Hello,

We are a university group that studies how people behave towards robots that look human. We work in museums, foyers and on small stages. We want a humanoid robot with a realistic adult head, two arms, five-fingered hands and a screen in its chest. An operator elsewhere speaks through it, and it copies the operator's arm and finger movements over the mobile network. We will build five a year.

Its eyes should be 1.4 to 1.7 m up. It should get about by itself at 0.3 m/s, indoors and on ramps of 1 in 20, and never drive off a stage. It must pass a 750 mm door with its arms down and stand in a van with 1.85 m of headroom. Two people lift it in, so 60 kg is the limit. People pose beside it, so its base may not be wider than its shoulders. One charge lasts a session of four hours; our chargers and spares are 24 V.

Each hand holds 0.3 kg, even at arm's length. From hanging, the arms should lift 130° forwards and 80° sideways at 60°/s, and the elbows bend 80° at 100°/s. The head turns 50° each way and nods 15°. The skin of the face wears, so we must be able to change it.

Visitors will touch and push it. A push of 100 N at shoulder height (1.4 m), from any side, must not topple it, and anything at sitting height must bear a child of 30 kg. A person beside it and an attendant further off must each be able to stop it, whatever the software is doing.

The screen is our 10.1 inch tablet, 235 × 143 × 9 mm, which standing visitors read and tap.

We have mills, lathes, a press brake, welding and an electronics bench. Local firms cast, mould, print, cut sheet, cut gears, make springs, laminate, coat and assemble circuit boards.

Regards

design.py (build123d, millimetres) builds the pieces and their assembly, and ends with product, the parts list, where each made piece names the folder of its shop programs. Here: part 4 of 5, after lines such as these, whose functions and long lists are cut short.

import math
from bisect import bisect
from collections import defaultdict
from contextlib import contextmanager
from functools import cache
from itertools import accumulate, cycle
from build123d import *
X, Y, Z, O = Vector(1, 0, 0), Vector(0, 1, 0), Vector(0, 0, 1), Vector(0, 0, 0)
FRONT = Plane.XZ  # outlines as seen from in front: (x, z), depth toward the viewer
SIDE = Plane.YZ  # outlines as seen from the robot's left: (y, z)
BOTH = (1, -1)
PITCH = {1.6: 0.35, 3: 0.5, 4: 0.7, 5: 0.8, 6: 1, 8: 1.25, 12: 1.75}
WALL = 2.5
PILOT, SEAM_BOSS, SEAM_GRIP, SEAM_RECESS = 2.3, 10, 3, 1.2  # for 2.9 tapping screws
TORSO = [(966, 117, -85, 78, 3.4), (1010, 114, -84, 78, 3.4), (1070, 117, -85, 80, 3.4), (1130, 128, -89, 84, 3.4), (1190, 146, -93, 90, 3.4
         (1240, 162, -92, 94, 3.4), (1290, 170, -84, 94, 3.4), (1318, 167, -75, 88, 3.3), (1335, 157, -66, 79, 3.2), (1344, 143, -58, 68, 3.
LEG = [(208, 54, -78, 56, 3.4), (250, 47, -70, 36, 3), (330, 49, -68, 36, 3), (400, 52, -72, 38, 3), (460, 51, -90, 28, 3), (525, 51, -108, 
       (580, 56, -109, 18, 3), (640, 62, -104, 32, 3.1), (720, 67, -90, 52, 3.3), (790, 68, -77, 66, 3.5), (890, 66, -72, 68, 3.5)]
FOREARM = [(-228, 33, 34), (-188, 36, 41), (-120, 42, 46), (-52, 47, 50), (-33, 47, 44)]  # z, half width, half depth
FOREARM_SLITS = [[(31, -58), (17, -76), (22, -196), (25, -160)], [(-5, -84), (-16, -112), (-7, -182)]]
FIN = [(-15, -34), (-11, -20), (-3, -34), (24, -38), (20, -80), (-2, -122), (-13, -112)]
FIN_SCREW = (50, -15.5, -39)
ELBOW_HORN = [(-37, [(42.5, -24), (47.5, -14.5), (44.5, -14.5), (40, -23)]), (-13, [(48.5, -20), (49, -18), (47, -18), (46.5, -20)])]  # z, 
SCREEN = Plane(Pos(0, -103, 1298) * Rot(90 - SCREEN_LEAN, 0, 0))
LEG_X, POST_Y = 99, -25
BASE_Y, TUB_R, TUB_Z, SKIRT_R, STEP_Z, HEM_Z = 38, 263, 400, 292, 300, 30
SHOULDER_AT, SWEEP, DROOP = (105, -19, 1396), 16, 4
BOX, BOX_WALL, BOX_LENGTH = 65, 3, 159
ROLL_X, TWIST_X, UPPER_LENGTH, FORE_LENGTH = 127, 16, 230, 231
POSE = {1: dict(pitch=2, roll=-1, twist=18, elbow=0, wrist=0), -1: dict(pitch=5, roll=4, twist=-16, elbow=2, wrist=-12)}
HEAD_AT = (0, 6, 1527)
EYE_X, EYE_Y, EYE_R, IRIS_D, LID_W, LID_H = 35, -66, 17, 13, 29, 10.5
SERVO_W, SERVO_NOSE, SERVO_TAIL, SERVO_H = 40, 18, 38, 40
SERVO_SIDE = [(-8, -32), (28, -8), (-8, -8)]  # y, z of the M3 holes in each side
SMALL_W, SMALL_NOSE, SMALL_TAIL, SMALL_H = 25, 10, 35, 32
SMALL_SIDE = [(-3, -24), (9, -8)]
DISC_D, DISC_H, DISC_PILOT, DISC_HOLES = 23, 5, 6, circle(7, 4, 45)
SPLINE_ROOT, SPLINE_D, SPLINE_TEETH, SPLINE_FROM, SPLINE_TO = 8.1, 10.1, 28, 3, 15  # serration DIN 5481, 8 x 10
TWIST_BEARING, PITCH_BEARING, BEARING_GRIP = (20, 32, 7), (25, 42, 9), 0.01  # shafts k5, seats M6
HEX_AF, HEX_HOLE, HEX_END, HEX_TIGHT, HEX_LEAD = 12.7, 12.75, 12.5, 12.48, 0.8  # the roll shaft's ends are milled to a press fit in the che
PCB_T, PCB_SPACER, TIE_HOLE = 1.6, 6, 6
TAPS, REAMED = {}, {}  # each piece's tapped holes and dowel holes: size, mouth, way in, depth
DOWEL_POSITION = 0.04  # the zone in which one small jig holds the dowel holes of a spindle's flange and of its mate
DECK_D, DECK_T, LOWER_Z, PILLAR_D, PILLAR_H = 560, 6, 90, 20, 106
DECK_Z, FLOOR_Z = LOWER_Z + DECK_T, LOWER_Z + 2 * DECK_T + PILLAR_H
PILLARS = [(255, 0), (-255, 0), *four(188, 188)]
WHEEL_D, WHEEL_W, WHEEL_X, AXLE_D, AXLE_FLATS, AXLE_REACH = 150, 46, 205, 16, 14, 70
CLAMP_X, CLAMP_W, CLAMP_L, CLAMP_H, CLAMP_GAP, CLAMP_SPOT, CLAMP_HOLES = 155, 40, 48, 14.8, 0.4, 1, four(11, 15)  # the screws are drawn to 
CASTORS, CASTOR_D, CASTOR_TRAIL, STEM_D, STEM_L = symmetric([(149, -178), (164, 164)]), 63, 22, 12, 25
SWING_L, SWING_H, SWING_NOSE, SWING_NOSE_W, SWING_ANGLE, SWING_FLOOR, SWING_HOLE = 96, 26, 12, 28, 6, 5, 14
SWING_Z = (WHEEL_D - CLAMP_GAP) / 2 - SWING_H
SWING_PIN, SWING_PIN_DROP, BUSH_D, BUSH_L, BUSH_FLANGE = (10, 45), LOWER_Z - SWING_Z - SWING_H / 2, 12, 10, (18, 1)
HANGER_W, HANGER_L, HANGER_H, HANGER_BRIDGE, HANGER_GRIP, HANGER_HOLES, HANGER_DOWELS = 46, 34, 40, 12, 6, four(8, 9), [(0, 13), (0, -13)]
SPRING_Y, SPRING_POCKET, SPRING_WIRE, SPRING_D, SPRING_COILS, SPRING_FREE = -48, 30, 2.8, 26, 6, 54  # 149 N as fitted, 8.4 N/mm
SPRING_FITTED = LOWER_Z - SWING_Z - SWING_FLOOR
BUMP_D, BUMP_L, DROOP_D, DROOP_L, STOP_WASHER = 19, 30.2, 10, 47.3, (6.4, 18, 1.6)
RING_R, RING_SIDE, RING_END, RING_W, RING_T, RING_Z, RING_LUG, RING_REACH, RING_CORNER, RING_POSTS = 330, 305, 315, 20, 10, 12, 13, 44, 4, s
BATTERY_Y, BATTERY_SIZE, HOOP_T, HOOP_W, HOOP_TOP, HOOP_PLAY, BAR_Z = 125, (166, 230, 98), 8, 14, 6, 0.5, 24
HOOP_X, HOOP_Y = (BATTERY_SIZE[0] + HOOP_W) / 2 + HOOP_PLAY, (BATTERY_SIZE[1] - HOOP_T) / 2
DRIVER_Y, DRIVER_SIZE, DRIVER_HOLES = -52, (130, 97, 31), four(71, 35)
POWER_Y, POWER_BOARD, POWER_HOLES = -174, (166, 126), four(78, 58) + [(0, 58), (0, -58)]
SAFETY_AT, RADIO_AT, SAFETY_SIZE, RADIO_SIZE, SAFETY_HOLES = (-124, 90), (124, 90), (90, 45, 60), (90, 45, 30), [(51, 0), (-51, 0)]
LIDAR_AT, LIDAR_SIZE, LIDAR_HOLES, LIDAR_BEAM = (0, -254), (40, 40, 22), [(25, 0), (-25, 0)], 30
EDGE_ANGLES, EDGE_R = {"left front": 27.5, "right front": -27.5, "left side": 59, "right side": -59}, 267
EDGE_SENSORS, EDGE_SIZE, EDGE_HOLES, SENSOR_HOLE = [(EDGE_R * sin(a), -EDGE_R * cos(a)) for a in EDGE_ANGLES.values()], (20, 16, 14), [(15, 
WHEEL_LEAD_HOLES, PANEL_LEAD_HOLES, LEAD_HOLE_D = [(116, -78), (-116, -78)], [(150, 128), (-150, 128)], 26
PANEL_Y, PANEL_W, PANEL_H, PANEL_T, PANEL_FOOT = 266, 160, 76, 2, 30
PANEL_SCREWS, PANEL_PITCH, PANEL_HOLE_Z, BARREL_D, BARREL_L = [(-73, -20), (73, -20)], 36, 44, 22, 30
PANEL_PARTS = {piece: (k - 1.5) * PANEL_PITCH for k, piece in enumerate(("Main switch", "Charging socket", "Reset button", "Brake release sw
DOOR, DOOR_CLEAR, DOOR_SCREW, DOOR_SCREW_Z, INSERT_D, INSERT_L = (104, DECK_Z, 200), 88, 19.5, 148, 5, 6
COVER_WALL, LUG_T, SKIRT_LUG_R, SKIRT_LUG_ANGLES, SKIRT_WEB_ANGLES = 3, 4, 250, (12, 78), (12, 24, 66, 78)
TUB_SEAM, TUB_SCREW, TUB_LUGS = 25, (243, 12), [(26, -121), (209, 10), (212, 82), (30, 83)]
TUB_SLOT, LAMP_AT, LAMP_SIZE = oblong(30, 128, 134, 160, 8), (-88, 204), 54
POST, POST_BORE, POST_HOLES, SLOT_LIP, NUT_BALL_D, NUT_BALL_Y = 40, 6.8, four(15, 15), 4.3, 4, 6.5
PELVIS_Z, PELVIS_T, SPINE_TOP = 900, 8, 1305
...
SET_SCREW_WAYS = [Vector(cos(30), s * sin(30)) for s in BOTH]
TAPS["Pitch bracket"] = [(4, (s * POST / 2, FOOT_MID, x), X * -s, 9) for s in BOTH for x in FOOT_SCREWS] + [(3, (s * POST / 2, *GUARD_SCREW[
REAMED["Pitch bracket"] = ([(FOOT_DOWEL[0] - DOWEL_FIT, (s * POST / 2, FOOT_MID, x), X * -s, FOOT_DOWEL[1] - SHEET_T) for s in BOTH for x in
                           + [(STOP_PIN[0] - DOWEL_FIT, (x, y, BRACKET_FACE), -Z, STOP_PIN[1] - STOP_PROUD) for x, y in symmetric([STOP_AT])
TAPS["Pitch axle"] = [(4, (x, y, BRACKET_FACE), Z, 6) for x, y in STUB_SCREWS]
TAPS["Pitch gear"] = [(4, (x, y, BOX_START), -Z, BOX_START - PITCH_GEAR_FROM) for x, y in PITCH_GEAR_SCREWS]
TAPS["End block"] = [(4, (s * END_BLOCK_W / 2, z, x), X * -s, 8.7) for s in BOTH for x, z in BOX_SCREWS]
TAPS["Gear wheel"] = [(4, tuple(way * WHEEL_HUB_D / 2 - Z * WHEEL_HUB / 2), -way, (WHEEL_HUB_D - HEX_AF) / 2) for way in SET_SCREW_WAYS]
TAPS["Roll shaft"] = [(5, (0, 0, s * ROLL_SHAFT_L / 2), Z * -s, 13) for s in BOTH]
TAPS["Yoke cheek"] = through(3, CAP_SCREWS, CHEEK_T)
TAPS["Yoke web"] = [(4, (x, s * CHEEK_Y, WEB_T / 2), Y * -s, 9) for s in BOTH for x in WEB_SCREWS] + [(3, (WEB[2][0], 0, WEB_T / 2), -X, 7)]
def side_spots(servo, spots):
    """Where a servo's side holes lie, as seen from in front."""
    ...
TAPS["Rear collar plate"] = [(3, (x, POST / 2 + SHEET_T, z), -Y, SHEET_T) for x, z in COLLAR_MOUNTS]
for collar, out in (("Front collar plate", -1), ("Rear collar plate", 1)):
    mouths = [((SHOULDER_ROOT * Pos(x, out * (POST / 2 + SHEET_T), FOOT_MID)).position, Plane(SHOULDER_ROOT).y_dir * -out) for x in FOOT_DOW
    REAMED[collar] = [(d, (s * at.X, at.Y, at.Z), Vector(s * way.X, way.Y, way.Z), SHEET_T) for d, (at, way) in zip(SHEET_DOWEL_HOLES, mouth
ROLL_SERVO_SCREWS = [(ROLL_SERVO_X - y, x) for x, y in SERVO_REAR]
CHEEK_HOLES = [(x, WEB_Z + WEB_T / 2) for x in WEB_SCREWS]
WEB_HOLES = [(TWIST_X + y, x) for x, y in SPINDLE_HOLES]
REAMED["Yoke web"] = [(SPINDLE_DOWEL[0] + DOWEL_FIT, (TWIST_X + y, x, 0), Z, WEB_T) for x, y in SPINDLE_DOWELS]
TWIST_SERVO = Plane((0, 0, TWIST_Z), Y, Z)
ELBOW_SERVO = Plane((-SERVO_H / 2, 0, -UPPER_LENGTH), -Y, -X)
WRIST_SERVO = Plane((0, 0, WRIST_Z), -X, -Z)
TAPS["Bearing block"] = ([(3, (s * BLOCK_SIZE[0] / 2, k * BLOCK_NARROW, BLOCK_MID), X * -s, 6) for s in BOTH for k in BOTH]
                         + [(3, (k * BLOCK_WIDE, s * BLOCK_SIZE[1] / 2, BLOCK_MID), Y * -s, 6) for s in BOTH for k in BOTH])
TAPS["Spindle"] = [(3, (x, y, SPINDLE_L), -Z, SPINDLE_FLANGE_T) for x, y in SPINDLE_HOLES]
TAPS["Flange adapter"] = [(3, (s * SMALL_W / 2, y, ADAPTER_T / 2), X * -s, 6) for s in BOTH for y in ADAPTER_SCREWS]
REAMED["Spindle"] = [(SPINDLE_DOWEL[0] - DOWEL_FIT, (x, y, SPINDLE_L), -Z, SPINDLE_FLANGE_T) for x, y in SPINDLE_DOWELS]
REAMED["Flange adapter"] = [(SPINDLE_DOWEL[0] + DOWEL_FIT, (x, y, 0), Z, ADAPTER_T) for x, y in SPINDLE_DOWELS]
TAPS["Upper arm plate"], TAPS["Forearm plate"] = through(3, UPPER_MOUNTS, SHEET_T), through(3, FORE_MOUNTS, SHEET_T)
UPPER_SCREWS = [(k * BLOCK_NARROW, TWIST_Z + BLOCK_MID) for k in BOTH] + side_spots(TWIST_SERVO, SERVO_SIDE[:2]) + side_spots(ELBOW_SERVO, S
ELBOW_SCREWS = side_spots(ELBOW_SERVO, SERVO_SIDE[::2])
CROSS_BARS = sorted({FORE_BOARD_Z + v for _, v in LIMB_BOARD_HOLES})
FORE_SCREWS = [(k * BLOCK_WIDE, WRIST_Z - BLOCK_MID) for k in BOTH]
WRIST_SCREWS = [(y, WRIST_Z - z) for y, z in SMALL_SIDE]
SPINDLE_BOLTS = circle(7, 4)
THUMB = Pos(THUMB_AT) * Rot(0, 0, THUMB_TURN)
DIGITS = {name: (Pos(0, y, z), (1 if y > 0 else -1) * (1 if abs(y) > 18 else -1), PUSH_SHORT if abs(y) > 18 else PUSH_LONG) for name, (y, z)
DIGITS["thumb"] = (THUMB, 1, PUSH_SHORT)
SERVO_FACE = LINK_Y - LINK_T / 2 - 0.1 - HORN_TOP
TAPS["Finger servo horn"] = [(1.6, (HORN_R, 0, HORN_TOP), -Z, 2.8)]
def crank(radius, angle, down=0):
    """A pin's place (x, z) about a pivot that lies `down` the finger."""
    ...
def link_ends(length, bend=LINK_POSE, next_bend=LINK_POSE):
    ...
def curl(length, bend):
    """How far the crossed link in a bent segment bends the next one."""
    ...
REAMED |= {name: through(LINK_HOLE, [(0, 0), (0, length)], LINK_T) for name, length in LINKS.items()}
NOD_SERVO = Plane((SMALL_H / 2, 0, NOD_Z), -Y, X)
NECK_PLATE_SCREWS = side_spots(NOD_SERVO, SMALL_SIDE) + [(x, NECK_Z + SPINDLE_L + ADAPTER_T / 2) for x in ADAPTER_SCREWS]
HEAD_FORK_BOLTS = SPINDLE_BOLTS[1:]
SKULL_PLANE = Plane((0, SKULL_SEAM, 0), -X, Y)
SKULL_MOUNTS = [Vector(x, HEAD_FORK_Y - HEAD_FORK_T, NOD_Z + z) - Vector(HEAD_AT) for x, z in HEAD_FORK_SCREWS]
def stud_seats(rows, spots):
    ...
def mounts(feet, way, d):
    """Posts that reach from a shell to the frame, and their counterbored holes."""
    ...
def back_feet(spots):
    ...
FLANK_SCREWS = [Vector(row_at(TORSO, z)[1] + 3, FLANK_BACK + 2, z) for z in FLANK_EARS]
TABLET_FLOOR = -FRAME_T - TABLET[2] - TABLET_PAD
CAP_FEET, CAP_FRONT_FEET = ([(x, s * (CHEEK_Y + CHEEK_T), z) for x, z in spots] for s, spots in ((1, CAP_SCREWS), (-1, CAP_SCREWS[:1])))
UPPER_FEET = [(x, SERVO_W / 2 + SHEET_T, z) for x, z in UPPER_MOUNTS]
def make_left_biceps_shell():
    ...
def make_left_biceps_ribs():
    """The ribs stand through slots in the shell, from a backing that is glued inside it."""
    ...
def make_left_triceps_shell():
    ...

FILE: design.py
FORE_FEET = [(-FORK_X - SHEET_T, y, z) for y, z in FORE_MOUNTS]


@cache
def forearm_shell():
    posts, holes = mounts(FORE_FEET, -X, 3)
    (_, _, (z0, w0, _), (z1, w1, _), _) = FOREARM
    fin = prism(SIDE, FIN, 30, 60) & prism(FRONT, [(w0 - 2, z0 - 5), (w0 + 1, z0 - 5), (w1 + 6, z1 - 10), (w1 + 6, -15), (w1 - 1, -15), (w1 - 1, z1)], -40, 40)
    with BuildPart(mode=Mode.PRIVATE) as shell:
        add(hollow(forearm_body().fuse(fin), forearm_body(-WALL), posts + seam_bosses(FORE_SEAM, FORE_SEAM_SCREWS)))
        add(holes, mode=CUT)
    return one(shell.part)


@cache
def make_left_forearm_guard():
    with BuildPart() as guard:
        add(half_shell(forearm_shell(), FORE_SEAM, FORE_SEAM_SCREWS, False))
        add([faceted(ELBOW_HORN), rod(FIN_SCREW, Y, 5, 2)])
        add([prism(FRONT, slit, 20, 60) for slit in FOREARM_SLITS] + [rod(FIN_SCREW, Y, SMALL_PILOT, 8)], mode=CUT)
    return one(guard.part)


@cache
def make_left_forearm_back():
    return half_shell(forearm_shell(), FORE_SEAM, FORE_SEAM_SCREWS, True)


def make_right_biceps_shell():
    return mirrored(make_left_biceps_shell())


def make_right_biceps_ribs():
    return mirrored(make_left_biceps_ribs())


def make_right_triceps_shell():
    return mirrored(make_left_triceps_shell())


def make_right_forearm_guard():
    return mirrored(make_left_forearm_guard())


def make_right_forearm_back():
    return mirrored(make_left_forearm_back())


# ---------------------------------------------------------------- Fitting tools

PLACES, BODIES = defaultdict(list), defaultdict(list)
JOINS, JOINTS, STOPS, SPRINGS, LOOPS, COUPLES, DRIVES, HARNESSES, STEPS = [], [], [], [], [], [], [], [], [[]]
HERE, FLIP = Location(), Rot(0, 180, 0)
SIDE_NAME = {1: "left", -1: "right"}
# Pieces that both sides share are symmetric across their x, but for these
ACROSS_Y = {"Pitch gear", "Gear wheel", "Tie bar", "Yoke web", "Knuckle", "First segment", "Thumb segment", "Middle segment", "Fingertip", "Finger servo horn"}
ACROSS_Z = {"Yoke cheek", "Upper arm plate", "Forearm plate", "Long push link", "Short push link", "First link", "Second link", "Wrist shim"}


class Link:
    """A frame on one body. Limbs are laid out for the left side; side -1 mirrors their places."""

    def __init__(self, body, frame=HERE, side=1):
        self.body, self.frame, self.side = body, frame, side

    def __mul__(self, at):
        return Link(self.body, self.frame * (at.location if isinstance(at, Plane) else at), self.side)

    def on(self, body):
        return Link(body, self.frame, self.side)

    def point(self, *at):
        p = (self.frame * Pos(Vector(*at))).position
        return [self.side * p.X, p.Y, p.Z]

    def way(self, way):
        return [b - a for a, b in zip(self.point(O), self.point(way))]

    def place(self, piece, at=HERE):
        """Adds a copy and returns its name; a name in lower case is that of a left and a right piece."""
        if piece[0].islower():
            piece = f"{SIDE_NAME[self.side].title()} {piece}"
        there = self * at
        x, z = (X, Z) if self.side > 0 or piece in ACROSS_Y else (X, -Z) if piece in ACROSS_Z else (-X, Z)
        PLACES[piece].append(Plane(there.point(O), there.way(x), there.way(z)).location)
        BODIES[self.body].append(f"{piece}-{len(PLACES[piece])}")
        return BODIES[self.body][-1]

    def bring(self, names, way=None, travel=0, **words):
        STEPS[-1].append({"put": list(names), **({"from": self.way(way), "travel": travel} if travel else {}), **words})
        return names

    def put(self, piece, at=HERE, way=None, travel=0, **words):
        return self.bring([self.place(piece, at)], way, travel, **words)[0]

    def screws(self, piece, seats, way, travel=45):
        """Screws, or other round parts, that come from `way` to their seats."""
        return self.bring([self.place(piece, Plane(seat, z_dir=way)) for seat in seats], way, travel)

    @contextmanager
    def aside(self, name, way=None, travel=0):
        STEPS.append([])
        yield
        steps = STEPS.pop()
        STEPS[-1].append({"group": name, "steps": steps})
        self.bring([f"@{name}"], way, travel)

    def hinge(self, name, on, axis, span=None, at=O, **words):
        JOINTS.append({"name": name, "type": "hinge", "on": on.body, "moves": self.body, "at": self.point(at), "axis": self.way(axis * self.side), **({"range": span} if span else {}), **words})
        return name


def join(how, first, *others):
    JOINS.extend([first, other, how] for other in others)


def drive(joint, by, rated, peak, speed, brake=False):
    DRIVES.append({"joint": joint, "by": list(by), "rated": round(rated, 2), "peak": round(peak, 2), "speed": speed, "brake": brake})


def copies(name, piece):
    return [place * piece for place in PLACES[name]]


def threads(name):
    return [{"male": False, "d": d, "pitch": PITCH[d], "from": list(at), "to": list(Vector(at) + way * depth)} for d, at, way, depth in TAPS.get(name, [])]


def dowel_tolerances(name):
    return {"features": [{"at": list(Vector(at) + way * depth / 2), "d": d, "size": "H7", "position": DOWEL_POSITION} for d, at, way, depth in REAMED[name]]}


def made(material, finish, *names):
    return {name: {"folder": name.lower().replace(" ", "_").replace("-", "_"), "material": material, "finish": finish} for name in names}


def bought(what, material, finish, grams, **words):
    return {"bought": what, "material": material, "finish": finish, "grams": grams, **words}


FRAME_LINK = Link("frame")


# ---------------------------------------------------------------- Assembly, from the floor up

BASE = FRAME_LINK * Pos(0, BASE_Y, 0)
PANEL = BASE * Pos(0, PANEL_Y, FLOOR_Z)
TRAY_Y = POST / 2 + SHEET_T


def on_front_tray(x, z):
    return FRAME_LINK * Plane((x, -TRAY_Y, z), X, -Y)


def on_rear_tray(x, z):
    return FRAME_LINK * Plane((x, TRAY_Y, z), -X, Y)


def fit_board(site, piece, holes):
    site.screws("Board spacer", [(x, y, 0) for x, y in holes], Z)
    board = site.put(piece, Pos(0, 0, PCB_SPACER), Z, 120)
    site.screws("Cap screw M3x12", [(x, y, PCB_SPACER + PCB_T) for x, y in holes], Z)
    return board


def fit_unit(site, piece, holes, screw):
    site.put(piece, HERE, Z, 150)
    site.screws(screw, [(x, y, 2) for x, y in holes], Z, 120)


def fit_panel_part(site, piece, wall):
    site.put(piece, HERE, Z, 45)
    site.screws("Ring nut", [(0, 0, -wall)], -Z)


def fit_drive_wheel(side):
    """The deck lies on its back while the arm is laid on its spring and pinned."""
    base, name = Link("frame", BASE.frame, side), SIDE_NAME[side]
    hanger, post = (base * Pos(CLAMP_X, y, LOWER_Z) * FLIP for y in (-SWING_L, SPRING_Y))
    swing = base.on(f"{name} swing arm") * Pos(CLAMP_X, 0, SWING_Z)
    hub = base.on(swing.body) * Plane((WHEEL_X, 0, WHEEL_D / 2), Y, -X)
    with hanger.aside(f"{name} hanger", Z, 60):
        fork = hanger.put("Swing hanger")
        join("press", fork, *hanger.screws("Dowel 4x10", [(x, y, FOOT_DOWEL[1] / 2) for x, y in HANGER_DOWELS], -Z))
    hanger.screws("Cap screw M6x12", [(x, y, HANGER_GRIP) for x, y in HANGER_HOLES], Z, 60)
    sleeve, spring = post.put("Stop sleeve", HERE, Z, 40), post.put("Wheel spring", HERE, Z, 60)
    with swing.aside(swing.body, -Z, 60):
        arm = swing.put("Swing arm")
        for s in BOTH:
            join("press", arm, *swing.screws("Swing bush", [(s * SWING_NOSE_W / 2, -SWING_L, SWING_H / 2)], X * s, 20))
    join("press", fork, *hanger.screws("Dowel 10x45", [(-SWING_PIN[1] / 2, 0, SWING_PIN_DROP)], X, 60))
    washer = post.put("Washer M6", Pos(0, 0, DROOP_L), Z, 20)
    post.screws("Cap screw M6x55", [(0, 0, DROOP_L + STOP_WASHER[2])], Z, 70)
    motor = base.bring([hub.place("Wheel stator"), hub.on(f"{name} wheel").place("Wheel")], Z, 120)
    swing.put("Axle clamp", Pos(0, 0, SWING_H + CLAMP_GAP + CLAMP_H) * FLIP, Z, 40)
    swing.screws("Cap screw M6x40", [(x, y, CLAMP_SPOT) for x, y in CLAMP_HOLES], -Z, 60)
    swing.hinge(swing.body, base, X, [-SWING_ANGLE, SWING_ANGLE], (0, -SWING_L, SWING_H / 2))
    STOPS.extend({"joint": swing.body, "at": s * SWING_ANGLE, "between": [arm, stop]} for s, stop in zip(BOTH, (sleeve, washer)))
    SPRINGS.append({"copy": spring, "from": [post.body, post.point(O)], "to": [swing.body, post.point(Z * SPRING_FITTED)]})
    drive(hub.on(f"{name} wheel").hinge(f"{name} wheel", swing, -Z), motor, 5, 12, 380, brake=True)


def fit_castor(k, at):
    top = BASE * Pos(*at, LOWER_Z)
    fork, wheel = top.on(f"castor fork {k}"), top.on(f"castor wheel {k}") * Plane((0, CASTOR_TRAIL, CASTOR_D / 2 - LOWER_Z), Y, X)
    top.bring([top.place("Castor stem"), fork.place("Castor fork"), wheel.place("Castor wheel")], -Z, 100)
    top.put("Lock nut M12", Pos(0, 0, DECK_T), Z, 40)
    fork.hinge(f"castor swivel {k}", top, Z)
    wheel.hinge(f"castor {k}", fork, Z)


def fit_battery_bar(s):
    end = BASE * Plane((0, BATTERY_Y + s * BATTERY_SIZE[1] / 2, DECK_Z), X * -s, Y * s)
    end.put("Battery bar", Pos(0, 0, SHEET_T / 2), Z, 40)
    end.screws("Button screw M4x10", [(k * HOOP_X, BAR_Z, SHEET_T) for k in BOTH], Z)


def on_deck(at, turn=0):
    return BASE * Pos(*at, DECK_Z) * Rot(0, 0, turn)


def under_deck(at, turn=0):
    return BASE * Pos(*at, LOWER_Z) * Rot(0, 0, turn) * FLIP


def fit_slot_nuts(x, y, out, levels, top):
    for z in sorted(levels):
        FRAME_LINK.put("Slot nut", Plane(Vector(x, y, z) + out * (POST / 2 - SLOT_LIP), X, out), Z, top - z + 30)

def fit_chassis():
    deck = BASE.put("Lower deck", Pos(0, 0, LOWER_Z + DECK_T / 2))
    for grommet in BASE.screws("Grommet", [(x, y, LOWER_Z) for x, y in WHEEL_LEAD_HOLES], Z):
        join("snap", grommet, deck)
    for side in BOTH:
        fit_drive_wheel(side)
    BASE.screws("Pillar", [(x, y, DECK_Z) for x, y in PILLARS], Z, 120)
    BASE.screws("Cap screw M8x20", [(x, y, LOWER_Z) for x, y in PILLARS], -Z)
    for k, at in enumerate(CASTORS, 1):
        fit_castor(k, at)
    BASE.screws("Ring post", [(x, y, LOWER_Z) for x, y in RING_POSTS], -Z)
    BASE.put("Anti-tip ring", Pos(0, 0, RING_Z + RING_T / 2), -Z, 40)
    BASE.screws("Cap screw M6x80", [(x, y, DECK_Z) for x, y in RING_POSTS], Z, 100)
    BASE.bring([BASE.place("Battery hoop", Plane((0, BATTERY_Y + s * HOOP_Y, DECK_Z), X, -Y)) for s in BOTH], Z, 120)
    BASE.screws("Button screw M4x14", [(x, y, LOWER_Z) for x, y in HOOP_FEET], -Z)
    fit_battery_bar(-1)
    on_deck((0, BATTERY_Y)).put("Battery", HERE, Y, 280)
    fit_battery_bar(1)
    fit_unit(on_deck((0, DRIVER_Y)), "Wheel driver", DRIVER_HOLES, "Cap screw M4x8")
    fit_unit(on_deck(SAFETY_AT, 90), "Safety relay", SAFETY_HOLES, "Cap screw M4x8")
    fit_unit(on_deck(RADIO_AT, 90), "Stop receiver", SAFETY_HOLES, "Cap screw M4x8")
    fit_unit(under_deck(LIDAR_AT), "Lidar", LIDAR_HOLES, "Button screw M3x8")
    for at, turn in zip(EDGE_SENSORS, EDGE_ANGLES.values()):
        fit_unit(under_deck(at, turn), "Edge sensor", EDGE_HOLES, "Button screw M3x8")
    fit_board(on_deck((0, POWER_Y)), "Power board", POWER_HOLES)
    with BASE.aside("legs", Z, 60):
        upper = BASE.put("Upper deck", Pos(0, 0, FLOOR_Z - DECK_T / 2))
        for grommet in BASE.screws("Grommet", [(x, y, FLOOR_Z - DECK_T) for x, y in PANEL_LEAD_HOLES], Z):
            join("snap", grommet, upper)
        FRAME_LINK.bring([FRAME_LINK.place("Leg post", Pos(s * LEG_X, POST_Y, FLOOR_Z)) for s in BOTH], Z, 40)
        BASE.screws("Cap screw M6x20", [(x, y, FLOOR_Z - DECK_T) for x, y in POST_FEET], -Z)
    BASE.screws("Cap screw M8x20", [(x, y, FLOOR_Z) for x, y in PILLARS], Z)
    with PANEL.aside("panel", Z, 60):
        PANEL.put("Rear panel")
        for piece, x in PANEL_PARTS.items():
            fit_panel_part(PANEL * Plane((x, 0, PANEL_HOLE_Z), -X, Y), piece, PANEL_T)
    PANEL.screws("Cap screw M4x8", [(x, y, PANEL_T) for x, y in PANEL_SCREWS], Z, 100)


def fit_spine():
    frame = FRAME_LINK
    for side in BOTH:
        fit_slot_nuts(side * LEG_X, POST_Y, Y, SHIN_NUTS + THIGH_NUTS, PELVIS_Z)
    with frame.aside("spine", Z, 40):
        frame.put("Pelvis plate", Pos(0, 0, PELVIS_Z + PELVIS_T / 2))
        frame.put("Spine", Pos(0, 0, PELVIS_Z + PELVIS_T), Z, 30)
        frame.screws("Cap screw M6x20", [(x, y, PELVIS_Z) for x, y in POST_HOLES], -Z)
    frame.screws("Cap screw M6x20", [(x, y, PELVIS_Z + PELVIS_T) for x, y in POST_HEADS], Z)
    fit_slot_nuts(0, 0, Y, PELVIS_NUTS + TRAY_NUTS + COLLAR_NUTS, SPINE_TOP)
    fit_slot_nuts(0, 0, -Y, TRAY_NUTS + COLLAR_NUTS, SPINE_TOP)
    for piece, s in (("Front tray", -1), ("Rear tray", 1)):
        frame.put(piece, FRONT.offset(-s * (TRAY_Y - SHEET_T / 2)), Y * s, 60)
        frame.screws("Button screw M5x12", [(0, s * TRAY_Y, z) for z in TRAY_NUTS], Y * s)
    fit_unit(on_front_tray(0, COMPUTER_Z), "Computer", COMPUTER_HOLES, "Button screw M3x6")
    fit_unit(on_front_tray(*MODEM_AT), "Modem", UNIT_HOLES, "Button screw M3x6")
    fit_unit(on_front_tray(*SPEAKER_AT), "Speaker", UNIT_HOLES, "Button screw M3x6")
    fit_board(on_rear_tray(*SERVO_BOARD_AT), "Servo board", SERVO_BOARD_HOLES)
    neck_site = on_rear_tray(*NECK_BOARD_AT) * Rot(0, 0, -90)
    join("glue", neck_site.put("Thermal pad", HERE, Z, 40), "Rear tray-1")  # by its own adhesive face
    fit_board(neck_site, "Limb board", LIMB_BOARD_HOLES)


def fit_bearing(size, outer, inner, z, way, travel=50):
    return outer.bring([outer.place(f"{size} outer", Pos(0, 0, z)), inner.place(f"{size} inner", Pos(0, 0, z))], way, travel)


def fit_bearing_pair(name, housing, outer, inner, first, width, spacer):
    """Two bearings with their spacers go in against the lip."""
    far = fit_bearing(f"{name} bearing", outer, inner, first + width + spacer, -Z)
    outer.put(f"{name} outer spacer", Pos(0, 0, first + width), -Z, 40)
    inner.put(f"{name} inner spacer", Pos(0, 0, first + width), -Z, 40)
    near = fit_bearing(f"{name} bearing", outer, inner, first, -Z)
    join("press", housing, far[0], near[0])
    return far[1], near[1]


def fit_spindle_unit(case, output, servo, block_at=HERE):
    """Block, bearings, spindle and servo; `case` and `output` are the servo's frame on the two bodies."""
    block = case.put("Bearing block", block_at)
    rings = fit_bearing_pair("Spindle", block, case, output, DISC_H, TWIST_BEARING[2], TWIST_SPACER)
    join("snap", case.put("Spindle circlip", Pos(0, 0, DISC_H - TWIST_CLIP), -Z, 20), block)
    spindle = output.put("Spindle", HERE, Z, 50)
    join("press", spindle, *rings, *output.screws("Dowel 3x10", [(x, y, SPINDLE_L - SPINDLE_DOWEL[1] / 2) for x, y in SPINDLE_DOWELS], Z))
    motor = case.bring([case.place(servo), output.place(f"{servo} output", Rot(0, 0, 45))], -Z, 30)
    output.screws("Cap screw M3x30", [(x, y, SPINDLE_SEAT) for x, y in SPINDLE_BOLTS], Z, 60)
    return motor


def fit_pinion(case, output):
    motor = case.bring([case.place("Shoulder servo"), output.place("Shoulder servo shaft")])
    pinion = output.put("Pinion", HERE, Z, 30)
    output.screws("Washer M4", [(0, 0, SPLINE_TO)], Z)
    output.screws("Button screw M4x8", [(0, 0, SPLINE_TO + 1)], Z)
    return motor, pinion


class Arm:
    """The links of one arm, and the copies that its wiring ends on."""

    def __init__(self, side):
        self.side, self.name, self.pose = side, SIDE_NAME[side], POSE[side]
        bodies = ["frame", *(f"{self.name} {link}" for link in ("shoulder", "yoke", "upper arm", "forearm", "hand"))]
        self.root, self.shoulder, self.yoke, self.upper, self.fore, self.hand = (Link(body, frame, side) for body, frame in zip(bodies, arm_frames(side)))
        self.copy = {}

    def axis(self, joint, moves, on, way, motor, stall, ratio, speed):
        low, high = ARM_RANGES[joint]
        gain = ratio * (GEAR_EFFICIENCY if ratio > 1 else 1)
        name = moves.hinge(f"{self.name} {JOINT_NAMES[joint]}", on, way, [low - self.pose[joint], high - self.pose[joint]])
        drive(name, motor, stall * gain / 3, stall * gain, speed)
        self.copy[joint] = motor[0]
        return name


def fit_pitch_unit(arm):
    fixed, hub, servo = arm.root * ALONG_PITCH, arm.shoulder * ALONG_PITCH, arm.root * PITCH_SERVO
    ratio = PITCH_TEETH / PINION_TEETH
    rotor = servo.on(f"{arm.name} pitch pinion") * Rot(0, 0, ratio * arm.pose["pitch"])
    with arm.root.aside(f"{arm.name} pitch unit", -Y, 90):
        bracket = arm.copy["bracket"] = fixed.put("Pitch bracket")
        join("press", bracket, *fixed.screws("Dowel 5x12", [(*STOP_AT, BRACKET_FACE + STOP_PROUD - STOP_PIN[1])], Z))
        axle = fixed.put("Pitch axle", HERE, Z, 30)
        fixed.screws("Button screw M4x12", [(x, y, BRACKET_BACK) for x, y in STUB_SCREWS], -Z)
        with hub.aside(f"{arm.name} pitch hub", Z, 60):
            rings = fit_bearing_pair("Pitch", hub.put("End block"), hub, fixed, PITCH_SEAT, PITCH_BEARING[2], PITCH_SPACER)
            gear = hub.put("Pitch gear", HERE, -Z, 30)
            hub.screws("Cap screw M4x30", [(x, y, PITCH_END + PITCH_LIP) for x, y in PITCH_GEAR_SCREWS], Z)
        join("press", axle, *rings)
        join("snap", fixed.put("Pitch circlip", Pos(0, 0, PITCH_END), Z, 20), axle)
    with arm.root.aside(f"{arm.name} pitch servo", -Z, 40):
        motor, pinion = fit_pinion(servo, rotor)
    joint = arm.axis("pitch", arm.shoulder, arm.root, -X, motor, ARM_STALL, ratio, 70)
    COUPLES.append({"follows": rotor.hinge(rotor.body, servo, Z), "drive": joint, "ratio": ratio, "between": [pinion, gear]})


def fit_gear_guards(arm):
    for s in BOTH:
        half = arm.root * Rot(0, 0, 90 - 90 * s)
        half.put(f"{SIDE_NAME[s * arm.side].title()} gear guard", HERE, Y, 50)
        arm.root.screws("Button screw M3x10", [(GUARD_SCREW[0], s * GUARD_EAR, GUARD_SCREW[1])], Y * s)


def fit_shoulder(arm):
    """The box lies on its front while the gear wheel is laid on the first bearing, and the shaft is dropped in through the open seat."""
    box, yoke, servo = arm.shoulder, arm.yoke, arm.shoulder * ROLL_SERVO
    ratio = ROLL_TEETH / PINION_TEETH
    rotor = servo.on(f"{arm.name} roll pinion") * Rot(0, 0, -ratio * (DROOP + arm.pose["roll"]))
    gear = yoke * FRONT.offset(ROLL_IN - WHEEL_COLLAR - WHEEL_FACE)

    def bearing(s):
        join("press", tube, fit_bearing("Roll bearing", box * Plane((ROLL_X, 0, 0), X, Y * s), yoke * Plane(O, X, Y * s), ROLL_IN, Z, 30)[0])

    with box.aside(f"{arm.name} shoulder box", X, 60):
        tube = arm.copy["box"] = box.put("shoulder box")
        join("glue", tube, (box * ALONG_PITCH).put("Shoulder sleeve", HERE, -Z, 60))
        with box.aside(f"{arm.name} roll servo", X, 130):
            motor, pinion = fit_pinion(servo, rotor)
        box.screws("Button screw M3x8", [(x, BOX / 2, z) for x, z in ROLL_SERVO_SCREWS], Y)
        bearing(-1)
        wheel = box.bring([gear.place("Gear wheel")], X, 80)[0]
        shaft = yoke.put("Roll shaft", FRONT, Y, 100)
        yoke.put("Roll sleeve", FRONT.offset(-ROLL_IN), Y, 60)
        bearing(1)
        for way in SET_SCREW_WAYS:
            gear.screws("Set screw M4x6", [way * (HEX_AF / 2 + SET_SCREW_L) - Z * WHEEL_HUB / 2], way, 25)
        box.put("box end", HERE, X, 60)
        box.screws("Tapping screw 2.9x9.5", [(x, BOX / 2, z) for x, z in BOX_END_SCREWS], Y)
        for s in BOTH:
            yoke.screws("Thrust ring", [(0, s * (CHEEK_Y - THRUST_T), 0)], Y * s)
            join("press", shaft, yoke.put("Yoke cheek", FRONT.offset(-s * (CHEEK_Y + CHEEK_T / 2)), Y * s, 30))
            yoke.screws("Washer M5", [(0, s * (CHEEK_Y + CHEEK_T), 0)], Y * s)
            yoke.screws("Button screw M5x12", [(0, s * (CHEEK_Y + CHEEK_T + 1.2), 0)], Y * s)
    for s in BOTH:
        arm.copy["boxed"] = box.screws("Button screw M4x10", [(x, s * BOX / 2, z) for x, z in BOX_SCREWS], Y * s, 14)[0]
    joint = arm.axis("roll", yoke, box, -Y, motor, ARM_STALL, ratio, 85)
    COUPLES.append({"follows": rotor.hinge(rotor.body, servo, Z), "drive": joint, "ratio": -ratio, "between": [pinion, wheel]})


def fit_arm(arm):
    yoke, upper, fore, hand = arm.yoke, arm.upper, arm.fore, arm.hand
    face, outside = SERVO_W / 2 + SHEET_T, FORK_X + SHEET_T
    with yoke.aside(f"{arm.name} arm", -Z, 20):
        twist = fit_spindle_unit(upper * TWIST_SERVO, yoke * Pos(TWIST_X, 0, 0) * TWIST_SERVO, "Arm servo")
        yoke.put("Yoke web", Pos(0, 0, WEB_Z), Z, 30)
        yoke.screws("Cap screw M3x12", [(x, y, WEB_Z + FLANGE_GRIP) for x, y in WEB_HOLES], Z)
        arm.copy["clip"] = (yoke * WEB_CLIP).put("Cable clip", HERE, Z, 20)
        (yoke * WEB_CLIP).screws("Button screw M3x8", [(0, 0, 2)], Z)
        upper.put("Upper arm plate", FRONT.offset(SHEET_T / 2 - face), Y, 40)
        elbow = upper.bring([upper.place("Arm servo", ELBOW_SERVO), (fore * Pos(0, 0, UPPER_LENGTH)).place("Arm servo output", ELBOW_SERVO)], -Y, 60)
        arm.copy["tie bar"] = upper.put("Tie bar", Pos(TIE_BAR_AT[0], 0, TIE_BAR_AT[1]), -Y, 50)
        upper.put("Upper arm plate", FRONT.offset(face - SHEET_T / 2), -Y, 40)
        upper.put("Elbow cover", Pos(0, 0, -UPPER_LENGTH), -Z, 60)
        for s in BOTH:
            upper.screws("Button screw M3x8", [(x, s * face, z) for x, z in UPPER_SCREWS], Y * s)
            upper.screws("Tapping screw 2.9x9.5", [(TIE_BAR_AT[0], s * face, TIE_BAR_AT[1])], Y * s)
            upper.screws("Button screw M3x10", [(x, s * (face + 2), z) for x, z in ELBOW_SCREWS], Y * s)
        fore.put("Forearm plate", SIDE.offset(SHEET_T / 2 - outside), -X, 40)
        shim = [Plane((s * (FORK_X + SMALL_W / 2) / 2, 0, WRIST_Z), Y, -X) for s in (-1, 1)]
        fore.bring([*[fore.place("Cross bar", Pos(0, 0, z)) for z in CROSS_BARS], fore.place("Wrist shim", shim[0])], X, 70)
        with fore.aside(f"{arm.name} wrist", X, 70):
            wrist = fit_spindle_unit(fore * WRIST_SERVO, hand * Pos(0, 0, FORE_LENGTH) * WRIST_SERVO, "Small servo", Rot(0, 0, 90))
            hand.put("Flange adapter", FLIP, -Z, 30)
            hand.screws("Cap screw M3x12", [(x, y, -FLANGE_GRIP) for x, y in SPINDLE_HOLES], -Z)
        fore.put("Wrist shim", shim[1], X, 40)
        arm.copy["fore plate"] = fore.put("Forearm plate", SIDE.offset(outside - SHEET_T / 2), X, 40)
        for s in BOTH:
            fore.screws("Button screw M3x6", [(s * outside, y, z) for y, z in DISC_HOLES], X * s)
            fore.screws("Button screw M3x8", [(s * outside, y, z) for y, z in FORE_SCREWS], X * s)
            fore.screws("Button screw M3x20", [(s * outside, y, z) for y, z in WRIST_SCREWS], X * s)
            fore.screws("Tapping screw 2.9x9.5", [(s * outside, CROSS_BAR_Y, z) for z in CROSS_BARS], X * s)
        board = fore * Plane((0, FORE_BOARD_Y, FORE_BOARD_Z), -X, -Y)
        arm.copy["board"] = board.put("Limb board", HERE, Z, 40)
        board.screws("Tapping screw 2.9x9.5", [(x, y, PCB_T) for x, y in LIMB_BOARD_HOLES], Z)
    for s in BOTH:
        arm.copy["hung"] = yoke.screws("Button screw M4x12", [(x, s * (CHEEK_Y + CHEEK_T), z) for x, z in CHEEK_HOLES], Y * s)[0]
    arm.axis("twist", upper, yoke, Z, twist, ARM_STALL, 1, 120)
    arm.axis("elbow", fore, upper, -X, elbow, ARM_STALL, 1, 120)
    arm.axis("wrist", hand, fore, Z, wrist, SMALL_STALL, 1, 180)


def fit_crank_pin(link, holder, at, lane, in_tongue):
    knurl = -1 if in_tongue else 1  # the way from the link to the nylon that grips the pin; it goes in plain end first
    seat = Plane((at[0], lane * (LINK_Y - knurl * LINK_T / 2), at[1]), z_dir=Y * lane * knurl)
    join("press", link.put("Crank pin", seat, seat.z_dir, 15), holder)


def fit_pivot(link, holder, down=0):
    join("press", link.screws("Pivot pin", [(0, -PIVOT_L / 2, -down)], Y, 20)[0], holder)


def close_loop(link, other, at):
    LOOPS.append({"between": [link.body, other.body], "at": other.point(at[0], 0, at[1]), "axis": other.way(Y)})


def finger_servo(knuckle, lane, push):
    return knuckle * Plane((0, lane * SERVO_FACE, push), X * -lane, Y * lane)


def fit_digit(arm, digit):
    """A finger is pinned together from its knuckle outward, and goes into the palm with its servo."""
    frame, lane, push = DIGITS[digit]
    name, knuckle = f"{arm.name} {digit}", arm.hand * frame
    bend = pose = 0 if digit == "thumb" else FINGER_POSE[arm.side]
    first = knuckle.on(f"{name} first") * Rot(0, pose, 0)
    chain = [("First link", FIRST_L, -lane, "Middle segment", "middle"), ("Second link", MIDDLE_L, lane, "Fingertip", "tip")]
    root, back = "First segment", 0
    if digit == "thumb":
        root, back, chain = "Thumb segment", THUMB_OPEN, [("First link", FIRST_L, -lane, "Fingertip", "tip")]
    lug = HORN_START + back
    with knuckle.aside(name, X, 40):
        before, before_copy = knuckle, knuckle.put("Knuckle")
        own, own_copy = first, first.put(root, HERE, -Z, 30)
        first_copy = own_copy
        fit_pivot(first, first_copy)
        first.hinge(f"{name} knuckle", knuckle, Y)
        for link_piece, length, link_lane, piece, word in chain:
            a, b = (Vector(x, link_lane * LINK_Y, z) for x, z in link_ends(length, bend, curl(length, bend)))
            bend = curl(length, bend)
            link = own.on(f"{name} {word} link") * Plane(a, Y.cross(b - a), -Y)
            link.put(link_piece, HERE, Y, 45)
            fit_crank_pin(before, before_copy, crank(CRANK_R, CRANK_FIXED), link_lane, before is knuckle)
            child = own.on(f"{name} {word}") * Pos(0, 0, -length) * Rot(0, bend, 0)
            child_copy = child.put(piece, HERE, -Z, 30)
            fit_pivot(own, own_copy, length)
            fit_crank_pin(child, child_copy, crank(CRANK_R, CRANK_DRIVEN), link_lane, True)
            child.hinge(f"{name} {word} joint", own, Y)
            link.hinge(link.body, before, Z)
            close_loop(link, child, crank(CRANK_R, CRANK_DRIVEN))
            before, before_copy, own, own_copy = own * Pos(0, 0, -length), own_copy, child, child_copy
        for part, part_copy, down in ((first, first_copy, FIRST_PAD), (own, own_copy, TIP_PAD)):
            join("glue", part_copy, *part.screws("Grip pad", [(-FINGER_R, 0, -down)], -X, 10))
        x, z = crank(HORN_R, lug + pose)
        link = knuckle.on(f"{name} push link") * Plane((x, lane * LINK_Y, z), X, -Y)
        link.put("Short push link" if push == PUSH_SHORT else "Long push link", HERE, X, 20)
        fit_crank_pin(first, first_copy, crank(HORN_R, lug), lane, False)
        case = finger_servo(knuckle, lane, push)
        horn = knuckle.on(f"{name} horn") * Plane((0, lane * SERVO_FACE, push), (x, 0, z), Y * lane)
        motor = case.bring([case.place("Finger servo"), horn.place("Finger servo horn")], -Z, 30)
        knuckle.on(horn.body).screws("Horn screw", [(x, lane * (SERVO_FACE + HORN_TOP), z + push)], Y * lane, 15)
    knuckle.screws("Tapping screw 2.2x6.5", [(KNUCKLE_FOOT[0] - 1.5, 0, KNUCKLE_SCREW)], -X, 20)
    held = {f"{arm.name} {joint}": 0 for joint in JOINT_NAMES.values()}
    drive(horn.hinge(name, knuckle, Z * lane, [-back - pose, FINGER_TRAVEL - back - pose], after=held), motor, FINGER_STALL / 3, FINGER_STALL, 90)
    link.hinge(link.body, horn, Z, at=Y * push)
    close_loop(link, first, crank(HORN_R, lug))
    arm.copy[digit] = motor[0]


def fit_hand(arm):
    hand = arm.hand
    with hand.aside(f"{arm.name} hand", -Z, 40):
        arm.copy["palm"] = hand.put("palm")
        for digit in ("index", "little", "middle", "ring", "thumb"):
            fit_digit(arm, digit)
        (hand * THUMB).put("thumb cover", HERE, X, 20)
        (hand * THUMB).screws("Tapping screw 2.2x6.5", [(PALM_SEAM + 1.6, y, z) for y, z in THUMB_SCREWS], X, 20)
        join("glue", arm.copy["palm"], *hand.screws("Grip pad", [(PALM_X, y, z) for y, z in PALM_PADS], -X, 20))
        board = hand * Plane((PALM_BOARD_AT[0], 0, PALM_BOARD_AT[1]), Y * arm.side, X)
        arm.copy["palm board"] = board.put("Palm board", HERE, Z, 20)
        board.screws("Tapping screw 2.2x6.5", [(x, y, PCB_T) for x, y in PALM_BOARD_HOLES], Z, 20)
    arm.copy["handed"] = hand.screws("Button screw M3x8", [(WRIST_BOSS, y, -ADAPTER_T / 2) for y in ADAPTER_SCREWS], -X, 14)[0]


NECK_LINK, HEAD_LINK = Link("neck"), Link("head", Pos(HEAD_AT))
NECK_COPY = {}


def fit_collar(arms):
    """The pitch units and the neck are screwed to the rear collar plate; the front one closes the beam."""
    frame, neck = FRAME_LINK, FRAME_LINK * NECK
    shims = [SIDE.offset(s * (POST + SMALL_W) / 4) for s in BOTH]
    frame.put("Rear collar plate", HERE, Y, 80)
    neck.put("Neck shim", shims[0], -X, 60)
    with frame.aside("neck", -Y, 80):
        yaw = fit_spindle_unit(neck, NECK_LINK * NECK, "Small servo")
    neck.put("Neck shim", shims[1], -X, 60)
    for arm in arms:
        fit_pitch_unit(arm)
    frame.put("Front collar plate", HERE, -Y, 80)
    for s in BOTH:
        out, face = Y * s, s * TRAY_Y
        frame.screws("Button screw M5x12", [(0, face, z) for z in COLLAR_NUTS], out)
        frame.screws("Button screw M3x8", [(k * BLOCK_NARROW, face, NECK_Z + BLOCK_MID) for k in BOTH], out)
        frame.screws("Button screw M3x16", [(x, face, z) for x, z in side_spots(Plane(NECK), SMALL_SIDE)], out)
        for arm in arms:
            dowels = (arm.root * ALONG_PITCH).screws("Dowel 4x10", [(s * (TRAY_Y - FOOT_DOWEL[1]), FOOT_MID, x) for x in FOOT_DOWELS], X * s)
            join("press", arm.copy["bracket"], *dowels)
            arm.root.screws("Button screw M4x10", [(x, face, FOOT_MID) for x in FOOT_SCREWS], out)
            arm.root.screws("Button screw M3x8", [(x, face, z) for x, z in side_spots(PITCH_SERVO, SERVO_SIDE)], out)
    drive(NECK_LINK.hinge("neck yaw", frame, Z, [-NECK_YAW, NECK_YAW], Z * NECK_Z), yaw, SMALL_STALL / 3, SMALL_STALL, 90)
    NECK_COPY["yaw"] = yaw[0]


def fit_neck():
    neck, flange, head = NECK_LINK, NECK_LINK * NECK * Pos(0, 0, SPINDLE_L), Link("head")
    flange.put("Flange adapter", HERE, Z, 30)
    flange.screws("Cap screw M3x12", [(x, y, FLANGE_GRIP) for x, y in SPINDLE_HOLES], Z)
    NECK_COPY["plate"] = neck.put("Neck plate", FRONT.offset(-(SMALL_W + SHEET_T) / 2), Z, 40)
    nod = neck.bring([neck.place("Small servo", NOD_SERVO), (head * NOD_SERVO).place("Small servo output", Rot(0, 0, 45))], Z, 70)
    neck.put("Neck plate", FRONT.offset((SMALL_W + SHEET_T) / 2), -Y, 40)
    for s in BOTH:
        neck.screws("Button screw M3x8", [(x, s * (SMALL_W / 2 + SHEET_T), z) for x, z in NECK_PLATE_SCREWS], Y * s)
    head.put("Head fork", Pos(0, 0, NOD_Z), -Y, 40)
    for s in BOTH:
        head.screws("Button screw M3x6", [(s * (HEAD_FORK_X + HEAD_FORK_T), y, NOD_Z + z) for y, z in HEAD_FORK_BOLTS], X * s, 20)
    drive(head.hinge("neck pitch", neck, X, [-NECK_PITCH, NECK_PITCH], Z * NOD_Z), nod, SMALL_STALL / 3, SMALL_STALL, 60)
    NECK_COPY["nod"] = nod[0]


def fit_head():
    head = HEAD_LINK
    with head.aside("face", -Y, 150):
        bone = head.put("Skull")
        for s in BOTH:
            eye = head * Plane((s * EYE_X, EYE_Y, 0), X, -Y)
            ball = eye.put("Eyeball", HERE, Z, 40)
            join("glue", ball, bone, eye.put("Iris", HERE, Z, 20))
    head.screws("Tapping screw 2.9x9.5", [at + Y * HEAD_FORK_T for at in SKULL_MOUNTS], Y, 70)
    hatch = head.put("Skull hatch", HERE, Y, 120)
    fit_seam(head * SKULL_PLANE, SKULL_SCREWS)
    skin = head.put("Face skin", HERE, -Y, 170)
    join("snap", skin, bone)
    join("press", skin, *head.bring([head.place("Left eyebrow"), head.place("Right eyebrow")], -Y, 30))
    spectacles = head.bring([head.place("Spectacle frame"), *[head.place("Spectacle lens", Plane((s * (EYE_X + 1), LENS_Y, LENS_Z), X, -Y)) for s in BOTH]], -Y, 130)
    join("clamp", spectacles[0], skin)  # the temples spring against the head, with no screw
    join("glue", head.put("Wig", in_place="opened"), hatch)  # stretched over the head onto wig tape, which peels off
    join("rests", FRAME_LINK.put("Scarf", in_place="wound"), "Left gear guard-1", "Right gear guard-2", "Chest back-1")


def fit_seam(seam, spots, travel=90):
    seam.screws("Tapping screw 2.9x9.5", [(u, v, SEAM_GRIP) for u, v in spots], Z, travel)


def fit_mounts(link, screw, feet, way, travel=90):
    link.screws(screw, [Vector(foot) + way * MOUNT_GRIP for foot in feet], way, travel)


def fit_on_studs(link, piece, rows, spots):
    link.put(piece, HERE, -Y, 120)
    link.screws("Tapping screw 2.9x9.5", stud_seats(rows, spots), Y, 110)


def fit_base_covers():
    for k, piece in enumerate(("Rear skirt", "Skirt", "Front skirt", "Skirt"), 1):
        quarter = BASE * Rot(0, 0, 90 * k)
        skirt = quarter.put(piece, FACING.inverse(), X, 120)
        if piece != "Skirt":
            for way in DOOR_SCREWS:
                join("press", skirt, *quarter.screws("Insert M4x6", [way * (SKIRT_R - COVER_WALL - 0.1) + Z * DOOR_SCREW_Z], way))
            quarter.put("Skirt door", HERE, X, 40)
            for way in DOOR_SCREWS:
                quarter.screws("Button screw M4x10", [way * SKIRT_R + Z * DOOR_SCREW_Z], way)
    BASE.screws("Button screw M4x10", [(x, y, FLOOR_Z + LUG_T) for x, y in SKIRT_LUGS], Z, 110)
    for side in BOTH:
        base = Link("frame", BASE.frame, side)
        base.put("tub rear", HERE, Z, 240)
        base.put("tub front", path=[base.way(move) for move in (Z * 25, Y * -60, Z * 120)])
        base.screws("Button screw M4x10", [(x, y, FLOOR_Z + LUG_T) for x, y in TUB_LUGS], Z, 230)
        base.screws("Tapping screw 2.9x9.5", [(*TUB_SCREW, TUB_Z)], Z)
    join("glue", BASE.put("Drive lamp", Pos(*LAMP_AT, TUB_Z), Z, 30), "Right tub rear-1")  # by its own adhesive tape


def fit_leg_shells(side):
    leg = Link("frame", Pos(LEG_X, 0, 0), side)
    for name, nuts, screws, guard, spots in (("thigh", THIGH_NUTS, THIGH_SCREWS, "hip guard", HIP_STUDS), ("Shin", SHIN_NUTS, SHIN_SCREWS, "Knee guard", KNEE_STUDS)):
        leg.put(f"{name} back", HERE, Y, 100)
        fit_mounts(leg, "Button screw M5x12", [(0, POST_Y + POST / 2, z) for z in nuts], Y)
        with leg.aside(f"{SIDE_NAME[side]} {name.lower()}", -Y, 90):
            leg.put(f"{name} front")
            fit_on_studs(leg, guard, LEG, spots)
        fit_seam(leg * LEG_SEAM, screws)


def fit_pelvis_shells():
    """They go on before the thighs, whose barrels stand in front of them."""
    frame = FRAME_LINK
    frame.put("Pelvis back", HERE, Y, 120)
    fit_mounts(frame, "Button screw M5x12", [(0, POST / 2, z) for z in PELVIS_NUTS], Y)
    frame.put("Pelvis front", HERE, -Y, 150)
    fit_seam(frame * TORSO_SEAM, PELVIS_SCREWS)

def fit_torso_shells():
    frame, screen, tablet = FRAME_LINK, FRAME_LINK * SCREEN, FRAME_LINK * TABLET_AT
    frame.put("Belly back", HERE, Y, 120)
    with frame.aside("back", Y, 120):
        frame.put("Chest back")
        fit_panel_part(frame * STOP_BUTTON, "Stop button", STOP_WALL)
    fit_mounts(frame, "Button screw M3x8", back_feet(BELLY_MOUNTS + CHEST_MOUNTS + COLLAR_MOUNTS), Y)
    with frame.aside("chest", -Y, 160):
        shell = frame.put("Chest front")
        join("glue", shell, (frame * CAMERA).put("Camera", HERE, -Z, 40), tablet.put("Tablet pad", Pos(0, 0, TABLET_FLOOR + 0.75 * TABLET_PAD), Z, 40))
        tablet.put("Tablet", HERE, Z, 40)
        screen.put("Screen frame", HERE, Z, 40)
        screen.screws("Tapping screw 2.9x9.5", [(u, v, TABLET_FLOOR - WALL) for u, v in FRAME_SCREWS], -Z, 30)
    fit_seam(frame * TORSO_SEAM, CHEST_SCREWS)
    with frame.aside("belly", -Y, 160):
        frame.put("Belly front")
        for piece, spots in zip(ABDOMEN_PLATES, ABDOMEN_STUDS):
            fit_on_studs(frame, piece, TORSO, spots)
        for side in BOTH:
            half = Link("frame", HERE, side)
            fit_on_studs(half, "flank plate", TORSO, FLANK_STUDS)
            half.screws("Tapping screw 2.9x9.5", FLANK_SCREWS, X)
    fit_seam(frame * TORSO_SEAM, BELLY_SCREWS)


def fit_arm_shells(arm):
    upper, fore, hand = arm.upper, arm.fore, arm.hand
    upper.put("triceps shell", HERE, UPPER_SEAM.z_dir, 0, path=[upper.way(UPPER_SEAM.z_dir * 70)])
    fit_mounts(upper, "Button screw M3x8", UPPER_FEET, Y, 40)
    with upper.aside(f"{arm.name} biceps", -UPPER_SEAM.z_dir, 60):
        shell = upper.put("biceps shell")
        join("glue", upper.put("biceps ribs", HERE, Y, 20), shell)
    fit_seam(upper * UPPER_SEAM, UPPER_SEAM_SCREWS, 50)
    for s, at in zip(BOTH, ARCH_SCREWS):
        upper.screws("Tapping screw 2.2x6.5", [at], X * s)
    fore.put("forearm back", HERE, FORE_SEAM.z_dir, 55)
    fit_mounts(fore, "Button screw M3x8", FORE_FEET, -X, 30)
    fore.put("forearm guard", HERE, -FORE_SEAM.z_dir, 60)
    fit_seam(fore * FORE_SEAM, FORE_SEAM_SCREWS, 50)
    fore.screws("Tapping screw 2.2x6.5", [FIN_SCREW], -Y)
    hand.put("hand cover", HERE, X, 40)
    hand.screws("Tapping screw 2.2x6.5", [(PALM_SEAM + 1.6, y, z) for y, z in HAND_SCREWS], X)
    arm.yoke.put("shoulder cap", HERE, Z, 120)
    fit_mounts(arm.yoke, "Button screw M3x8", CAP_FEET, Y, 30)
    fit_mounts(arm.yoke, "Button screw M3x8", CAP_FRONT_FEET, -Y, 30)


# ---------------------------------------------------------------- Wiring
# Rails, from the 25.6 V battery through a 40 A fuse and the main switch:
#   LOGIC   24 V, 4 A fuse: computer (tablet, camera and modem by USB), servo board, safety relay and stop receiver, lidar and four edge sensors
#   WHEELS  24 V, 15 A fuse: wheel driver; phases, sensors and brake by each hub motor's own leads
#   DRIVES  24 V, behind two relays in series, with the lamp:
#     SERVOS  25 A fuse: servo board, with a slow fuse for each outlet. All servos at their rated torque draw 18 A
#   +12V and +6V, 5 A (5.6 A peak) and proof against a short, from each limb board: wrist or neck servos (2.7 A each at stall), and the palm board (5 A)
# The stop button and the radio stop break both channels of the safety relay. RUN drops at once, and is wired to the wheel driver's quick stop.
# After 0.5 s COIL1 and COIL2 drop: each takes the wheels' torque off and closes their brakes, and opens one of the relays. No software has a part in it.
# A resistor across the rail then brakes the arm servos, so that a raised arm sinks slowly. All stays off until the reset button is pressed.
# The wheel driver keeps its supply, so that the key switch can lift the brakes for pushing while the torque is off.
# The base drives forward or turns on the spot, among people and on a stage at 0.3 m/s; the lidar and the edge sensors halt it within 45 mm.
# Every servo has its driver and encoder inside. An arm's string runs twist, elbow, limb board.

SERVO_OUTLETS = {"LEFT_PITCH": ("LEFT", 1.9, 5), "LEFT_ROLL": ("LEFT", 1.9, 5), "LEFT_ARM": ("LEFT", 4.7, 6.3), "NECK": ("RIGHT", 1, 4),
                 "RIGHT_ARM": ("RIGHT", 4.7, 6.3), "RIGHT_ROLL": ("RIGHT", 1.9, 5), "RIGHT_PITCH": ("RIGHT", 1.9, 5)}  # bus, amps at rated torque, fuse
EDGE_NETS = [f"EDGE_{place.upper().replace(' ', '_')}" for place in EDGE_ANGLES]  # each is held low while its sensor sees the floor
TORSO_SIGNALS = " ".join(["LOGIC GND BASE_A BASE_B STOP1_OUT STOP1_BACK STOP2_OUT STOP2_BACK RUN", *EDGE_NETS])
SAFETY_SIGNALS = "SAFETY GND TEST1 STOP1_BACK TEST2 STOP2_BACK RESET RUN COIL1 COIL2"
RADIO_SIGNALS, STOP_LOOPS = "SAFETY GND TEST1 STOP1_OUT TEST2 STOP2_OUT", "STOP1_OUT STOP1_BACK STOP2_OUT STOP2_BACK"
DRIVER_DATA, LIDAR_DATA = "GND BASE_A BASE_B RELEASE RUN COIL1 COIL2", "SENSORS GND BASE_A BASE_B"
SMALL_AMPS, FINGER_AMPS = 2.7, 1  # at stall
HEAVY = {"mm2": 6}  # an XT60's cups take AWG10
FREE = {  # each harness's free lengths, in the order of its runs
    "battery lead": [165], "wheel supply": [105], "wheel data": [85], "wheel leads": [300, 325], "front edge sensor": [110], "side edge sensor": [170, 95], "lidar lead": [70],
    "safety relay": [170, 88], "stop receiver": [175, 88], "panel power": [175, 275, 195, 100, 120, 145, 150, 250], "panel controls": [180, 260, 140, 135, 105],
    "torso supply": [155, 146, 146, 146, 146, 255], "torso signals": [205, 146, 146, 146, 146, 295], "stop loops": [130, 185],
    "computer supply": [150, 160], "servo board usb": [110, 165], "modem usb": [205], "tablet usb": [165], "camera usb": [175], "speaker lead": [80],
    "neck bus": [85], "neck yaw lead": [195], "neck pitch lead": [150, 155, 45],
    "shoulder": [120, 135, 148, 140, 132, 200, 270, 143, 136, 98], "elbow": [105], "forearm": [80, 75], "wrist": [90], "hand": [60, 122, 42],
    "fingers": [40, 18, 18, 40, 68]}


def servo_bus(amps):
    return [("SERVOS", "AWG20 silicone red", amps), ("GND", "AWG20 silicone black", amps), ("A", "AWG26 silicone yellow", 0.05), ("B", "AWG26 silicone white", 0.05)]


def signals(nets, size="AWG24"):
    colours = cycle(("red", "yellow", "white", "brown", "orange", "blue", "violet", "grey", "green", "pink"))
    return [(net, f"{size} silicone {'black' if net == 'GND' else next(colours)}", 0.1) for net in nets.split()]


def small_bus(rail, size, amps, data=None):
    return [("GND", f"{size} silicone black", amps), (rail, f"{size} silicone red", amps), ("DATA", f"{data or size} silicone white", 0.01)]


class Harness:
    def __init__(self, name, after):
        self.free, self.ends, self.holds, self.runs, self.wires, self.cables = list(FREE[name.lower().removeprefix("left ").removeprefix("right ")]), {}, {}, [], [], []
        HARNESSES.append({"name": name, "after": after, "ends": self.ends, "holds": self.holds, "runs": self.runs, "wires": self.wires, "cables": self.cables})

    def board(self, copy, ref, **words):
        key = f"{copy.split()[0].lower()}_{ref}"
        self.ends[key] = {"board": copy, "ref": ref, **words}
        return key

    def plug(self, key, copy, by, link, at, out, row, **words):
        self.ends[key] = {"on": copy, "by": by, "at": link.point(at), "out": link.way(out), "row": link.way(row), **words}
        return key

    def hold(self, link, at, along, **words):
        key = f"hold{len(self.holds) + 1}"
        self.holds[key] = {"at": link.point(at), "along": link.way(along), **words}
        return key

    def run(self, *via, **words):
        way = []
        for stop in via[:-1]:
            way += [stop, self.free.pop(0)] if isinstance(stop, str) else [list(stop)]
        self.runs.append({"via": [*way, via[-1]], **words})

    def wire(self, a, b, cores, nets=(), skip=0):
        """Pin 1 to pin 1 and so on, after `skip` pins of the first end; `nets` gives other names than the cores'."""
        for pin, (net, size, amps) in enumerate(cores, 1):
            self.wires.append([nets[pin - 1] if nets else net, f"{a}.{pin + skip}", f"{b}.{pin}", size, amps])

    def cable(self, a, b, kind, d, cores=(), **words):
        cores = [[net, str(pin), str(pin), colour, amps] for pin, (net, colour, amps) in enumerate(cores, 1)]
        self.cables.append({"kind": kind, "d": d, "from": a, "to": b, **({"cores": cores} if cores else {}), **words})


def pair(first, second, size, amps):
    return [(net, f"{size} silicone {'black' if net == 'GND' else 'red'}", amps) for net in (first, second)]


def way_through(link, *points):
    return [link.point(p) for p in points]


def deck_tie(h, side, place, d):
    x, y = DECK_TIES[place]
    return h.hold(BASE, (side * x, y, DECK_Z + d / 2 + 0.3), Y, tie="Lower deck-1")


def panel_trunk(h, side, d):
    """From beside the power board, over the swing arm, to the rear panel; returns its first and last tie."""
    base = Link("frame", BASE.frame, side)
    first, last = deck_tie(h, side, "trunk", d), h.hold(base, (*PANEL_TIE, FLOOR_Z + d / 2 + 0.3), -X, tie="Upper deck-1")
    over = h.hold(base, (*TRUNK_TIE, FLOOR_Z - DECK_T - d / 2 - 0.3), Y, tie="Upper deck-1")
    x, y = PANEL_LEAD_HOLES[0]
    h.run(first, base.point(148, -55, 150), over, *way_through(base, (156, 80, 164), (x, y - 6, 178), (x, y, 205), (x, y + 8, 232), (146, 170, 240)), last, cover="ties")
    return first, last


def panel_end(h, piece, by):
    return h.plug(piece.split()[0].lower(), f"{piece}-1", by, PANEL, (PANEL_PARTS[piece], -BARREL_L, PANEL_HOLE_Z), -Y, X, pitch=8)
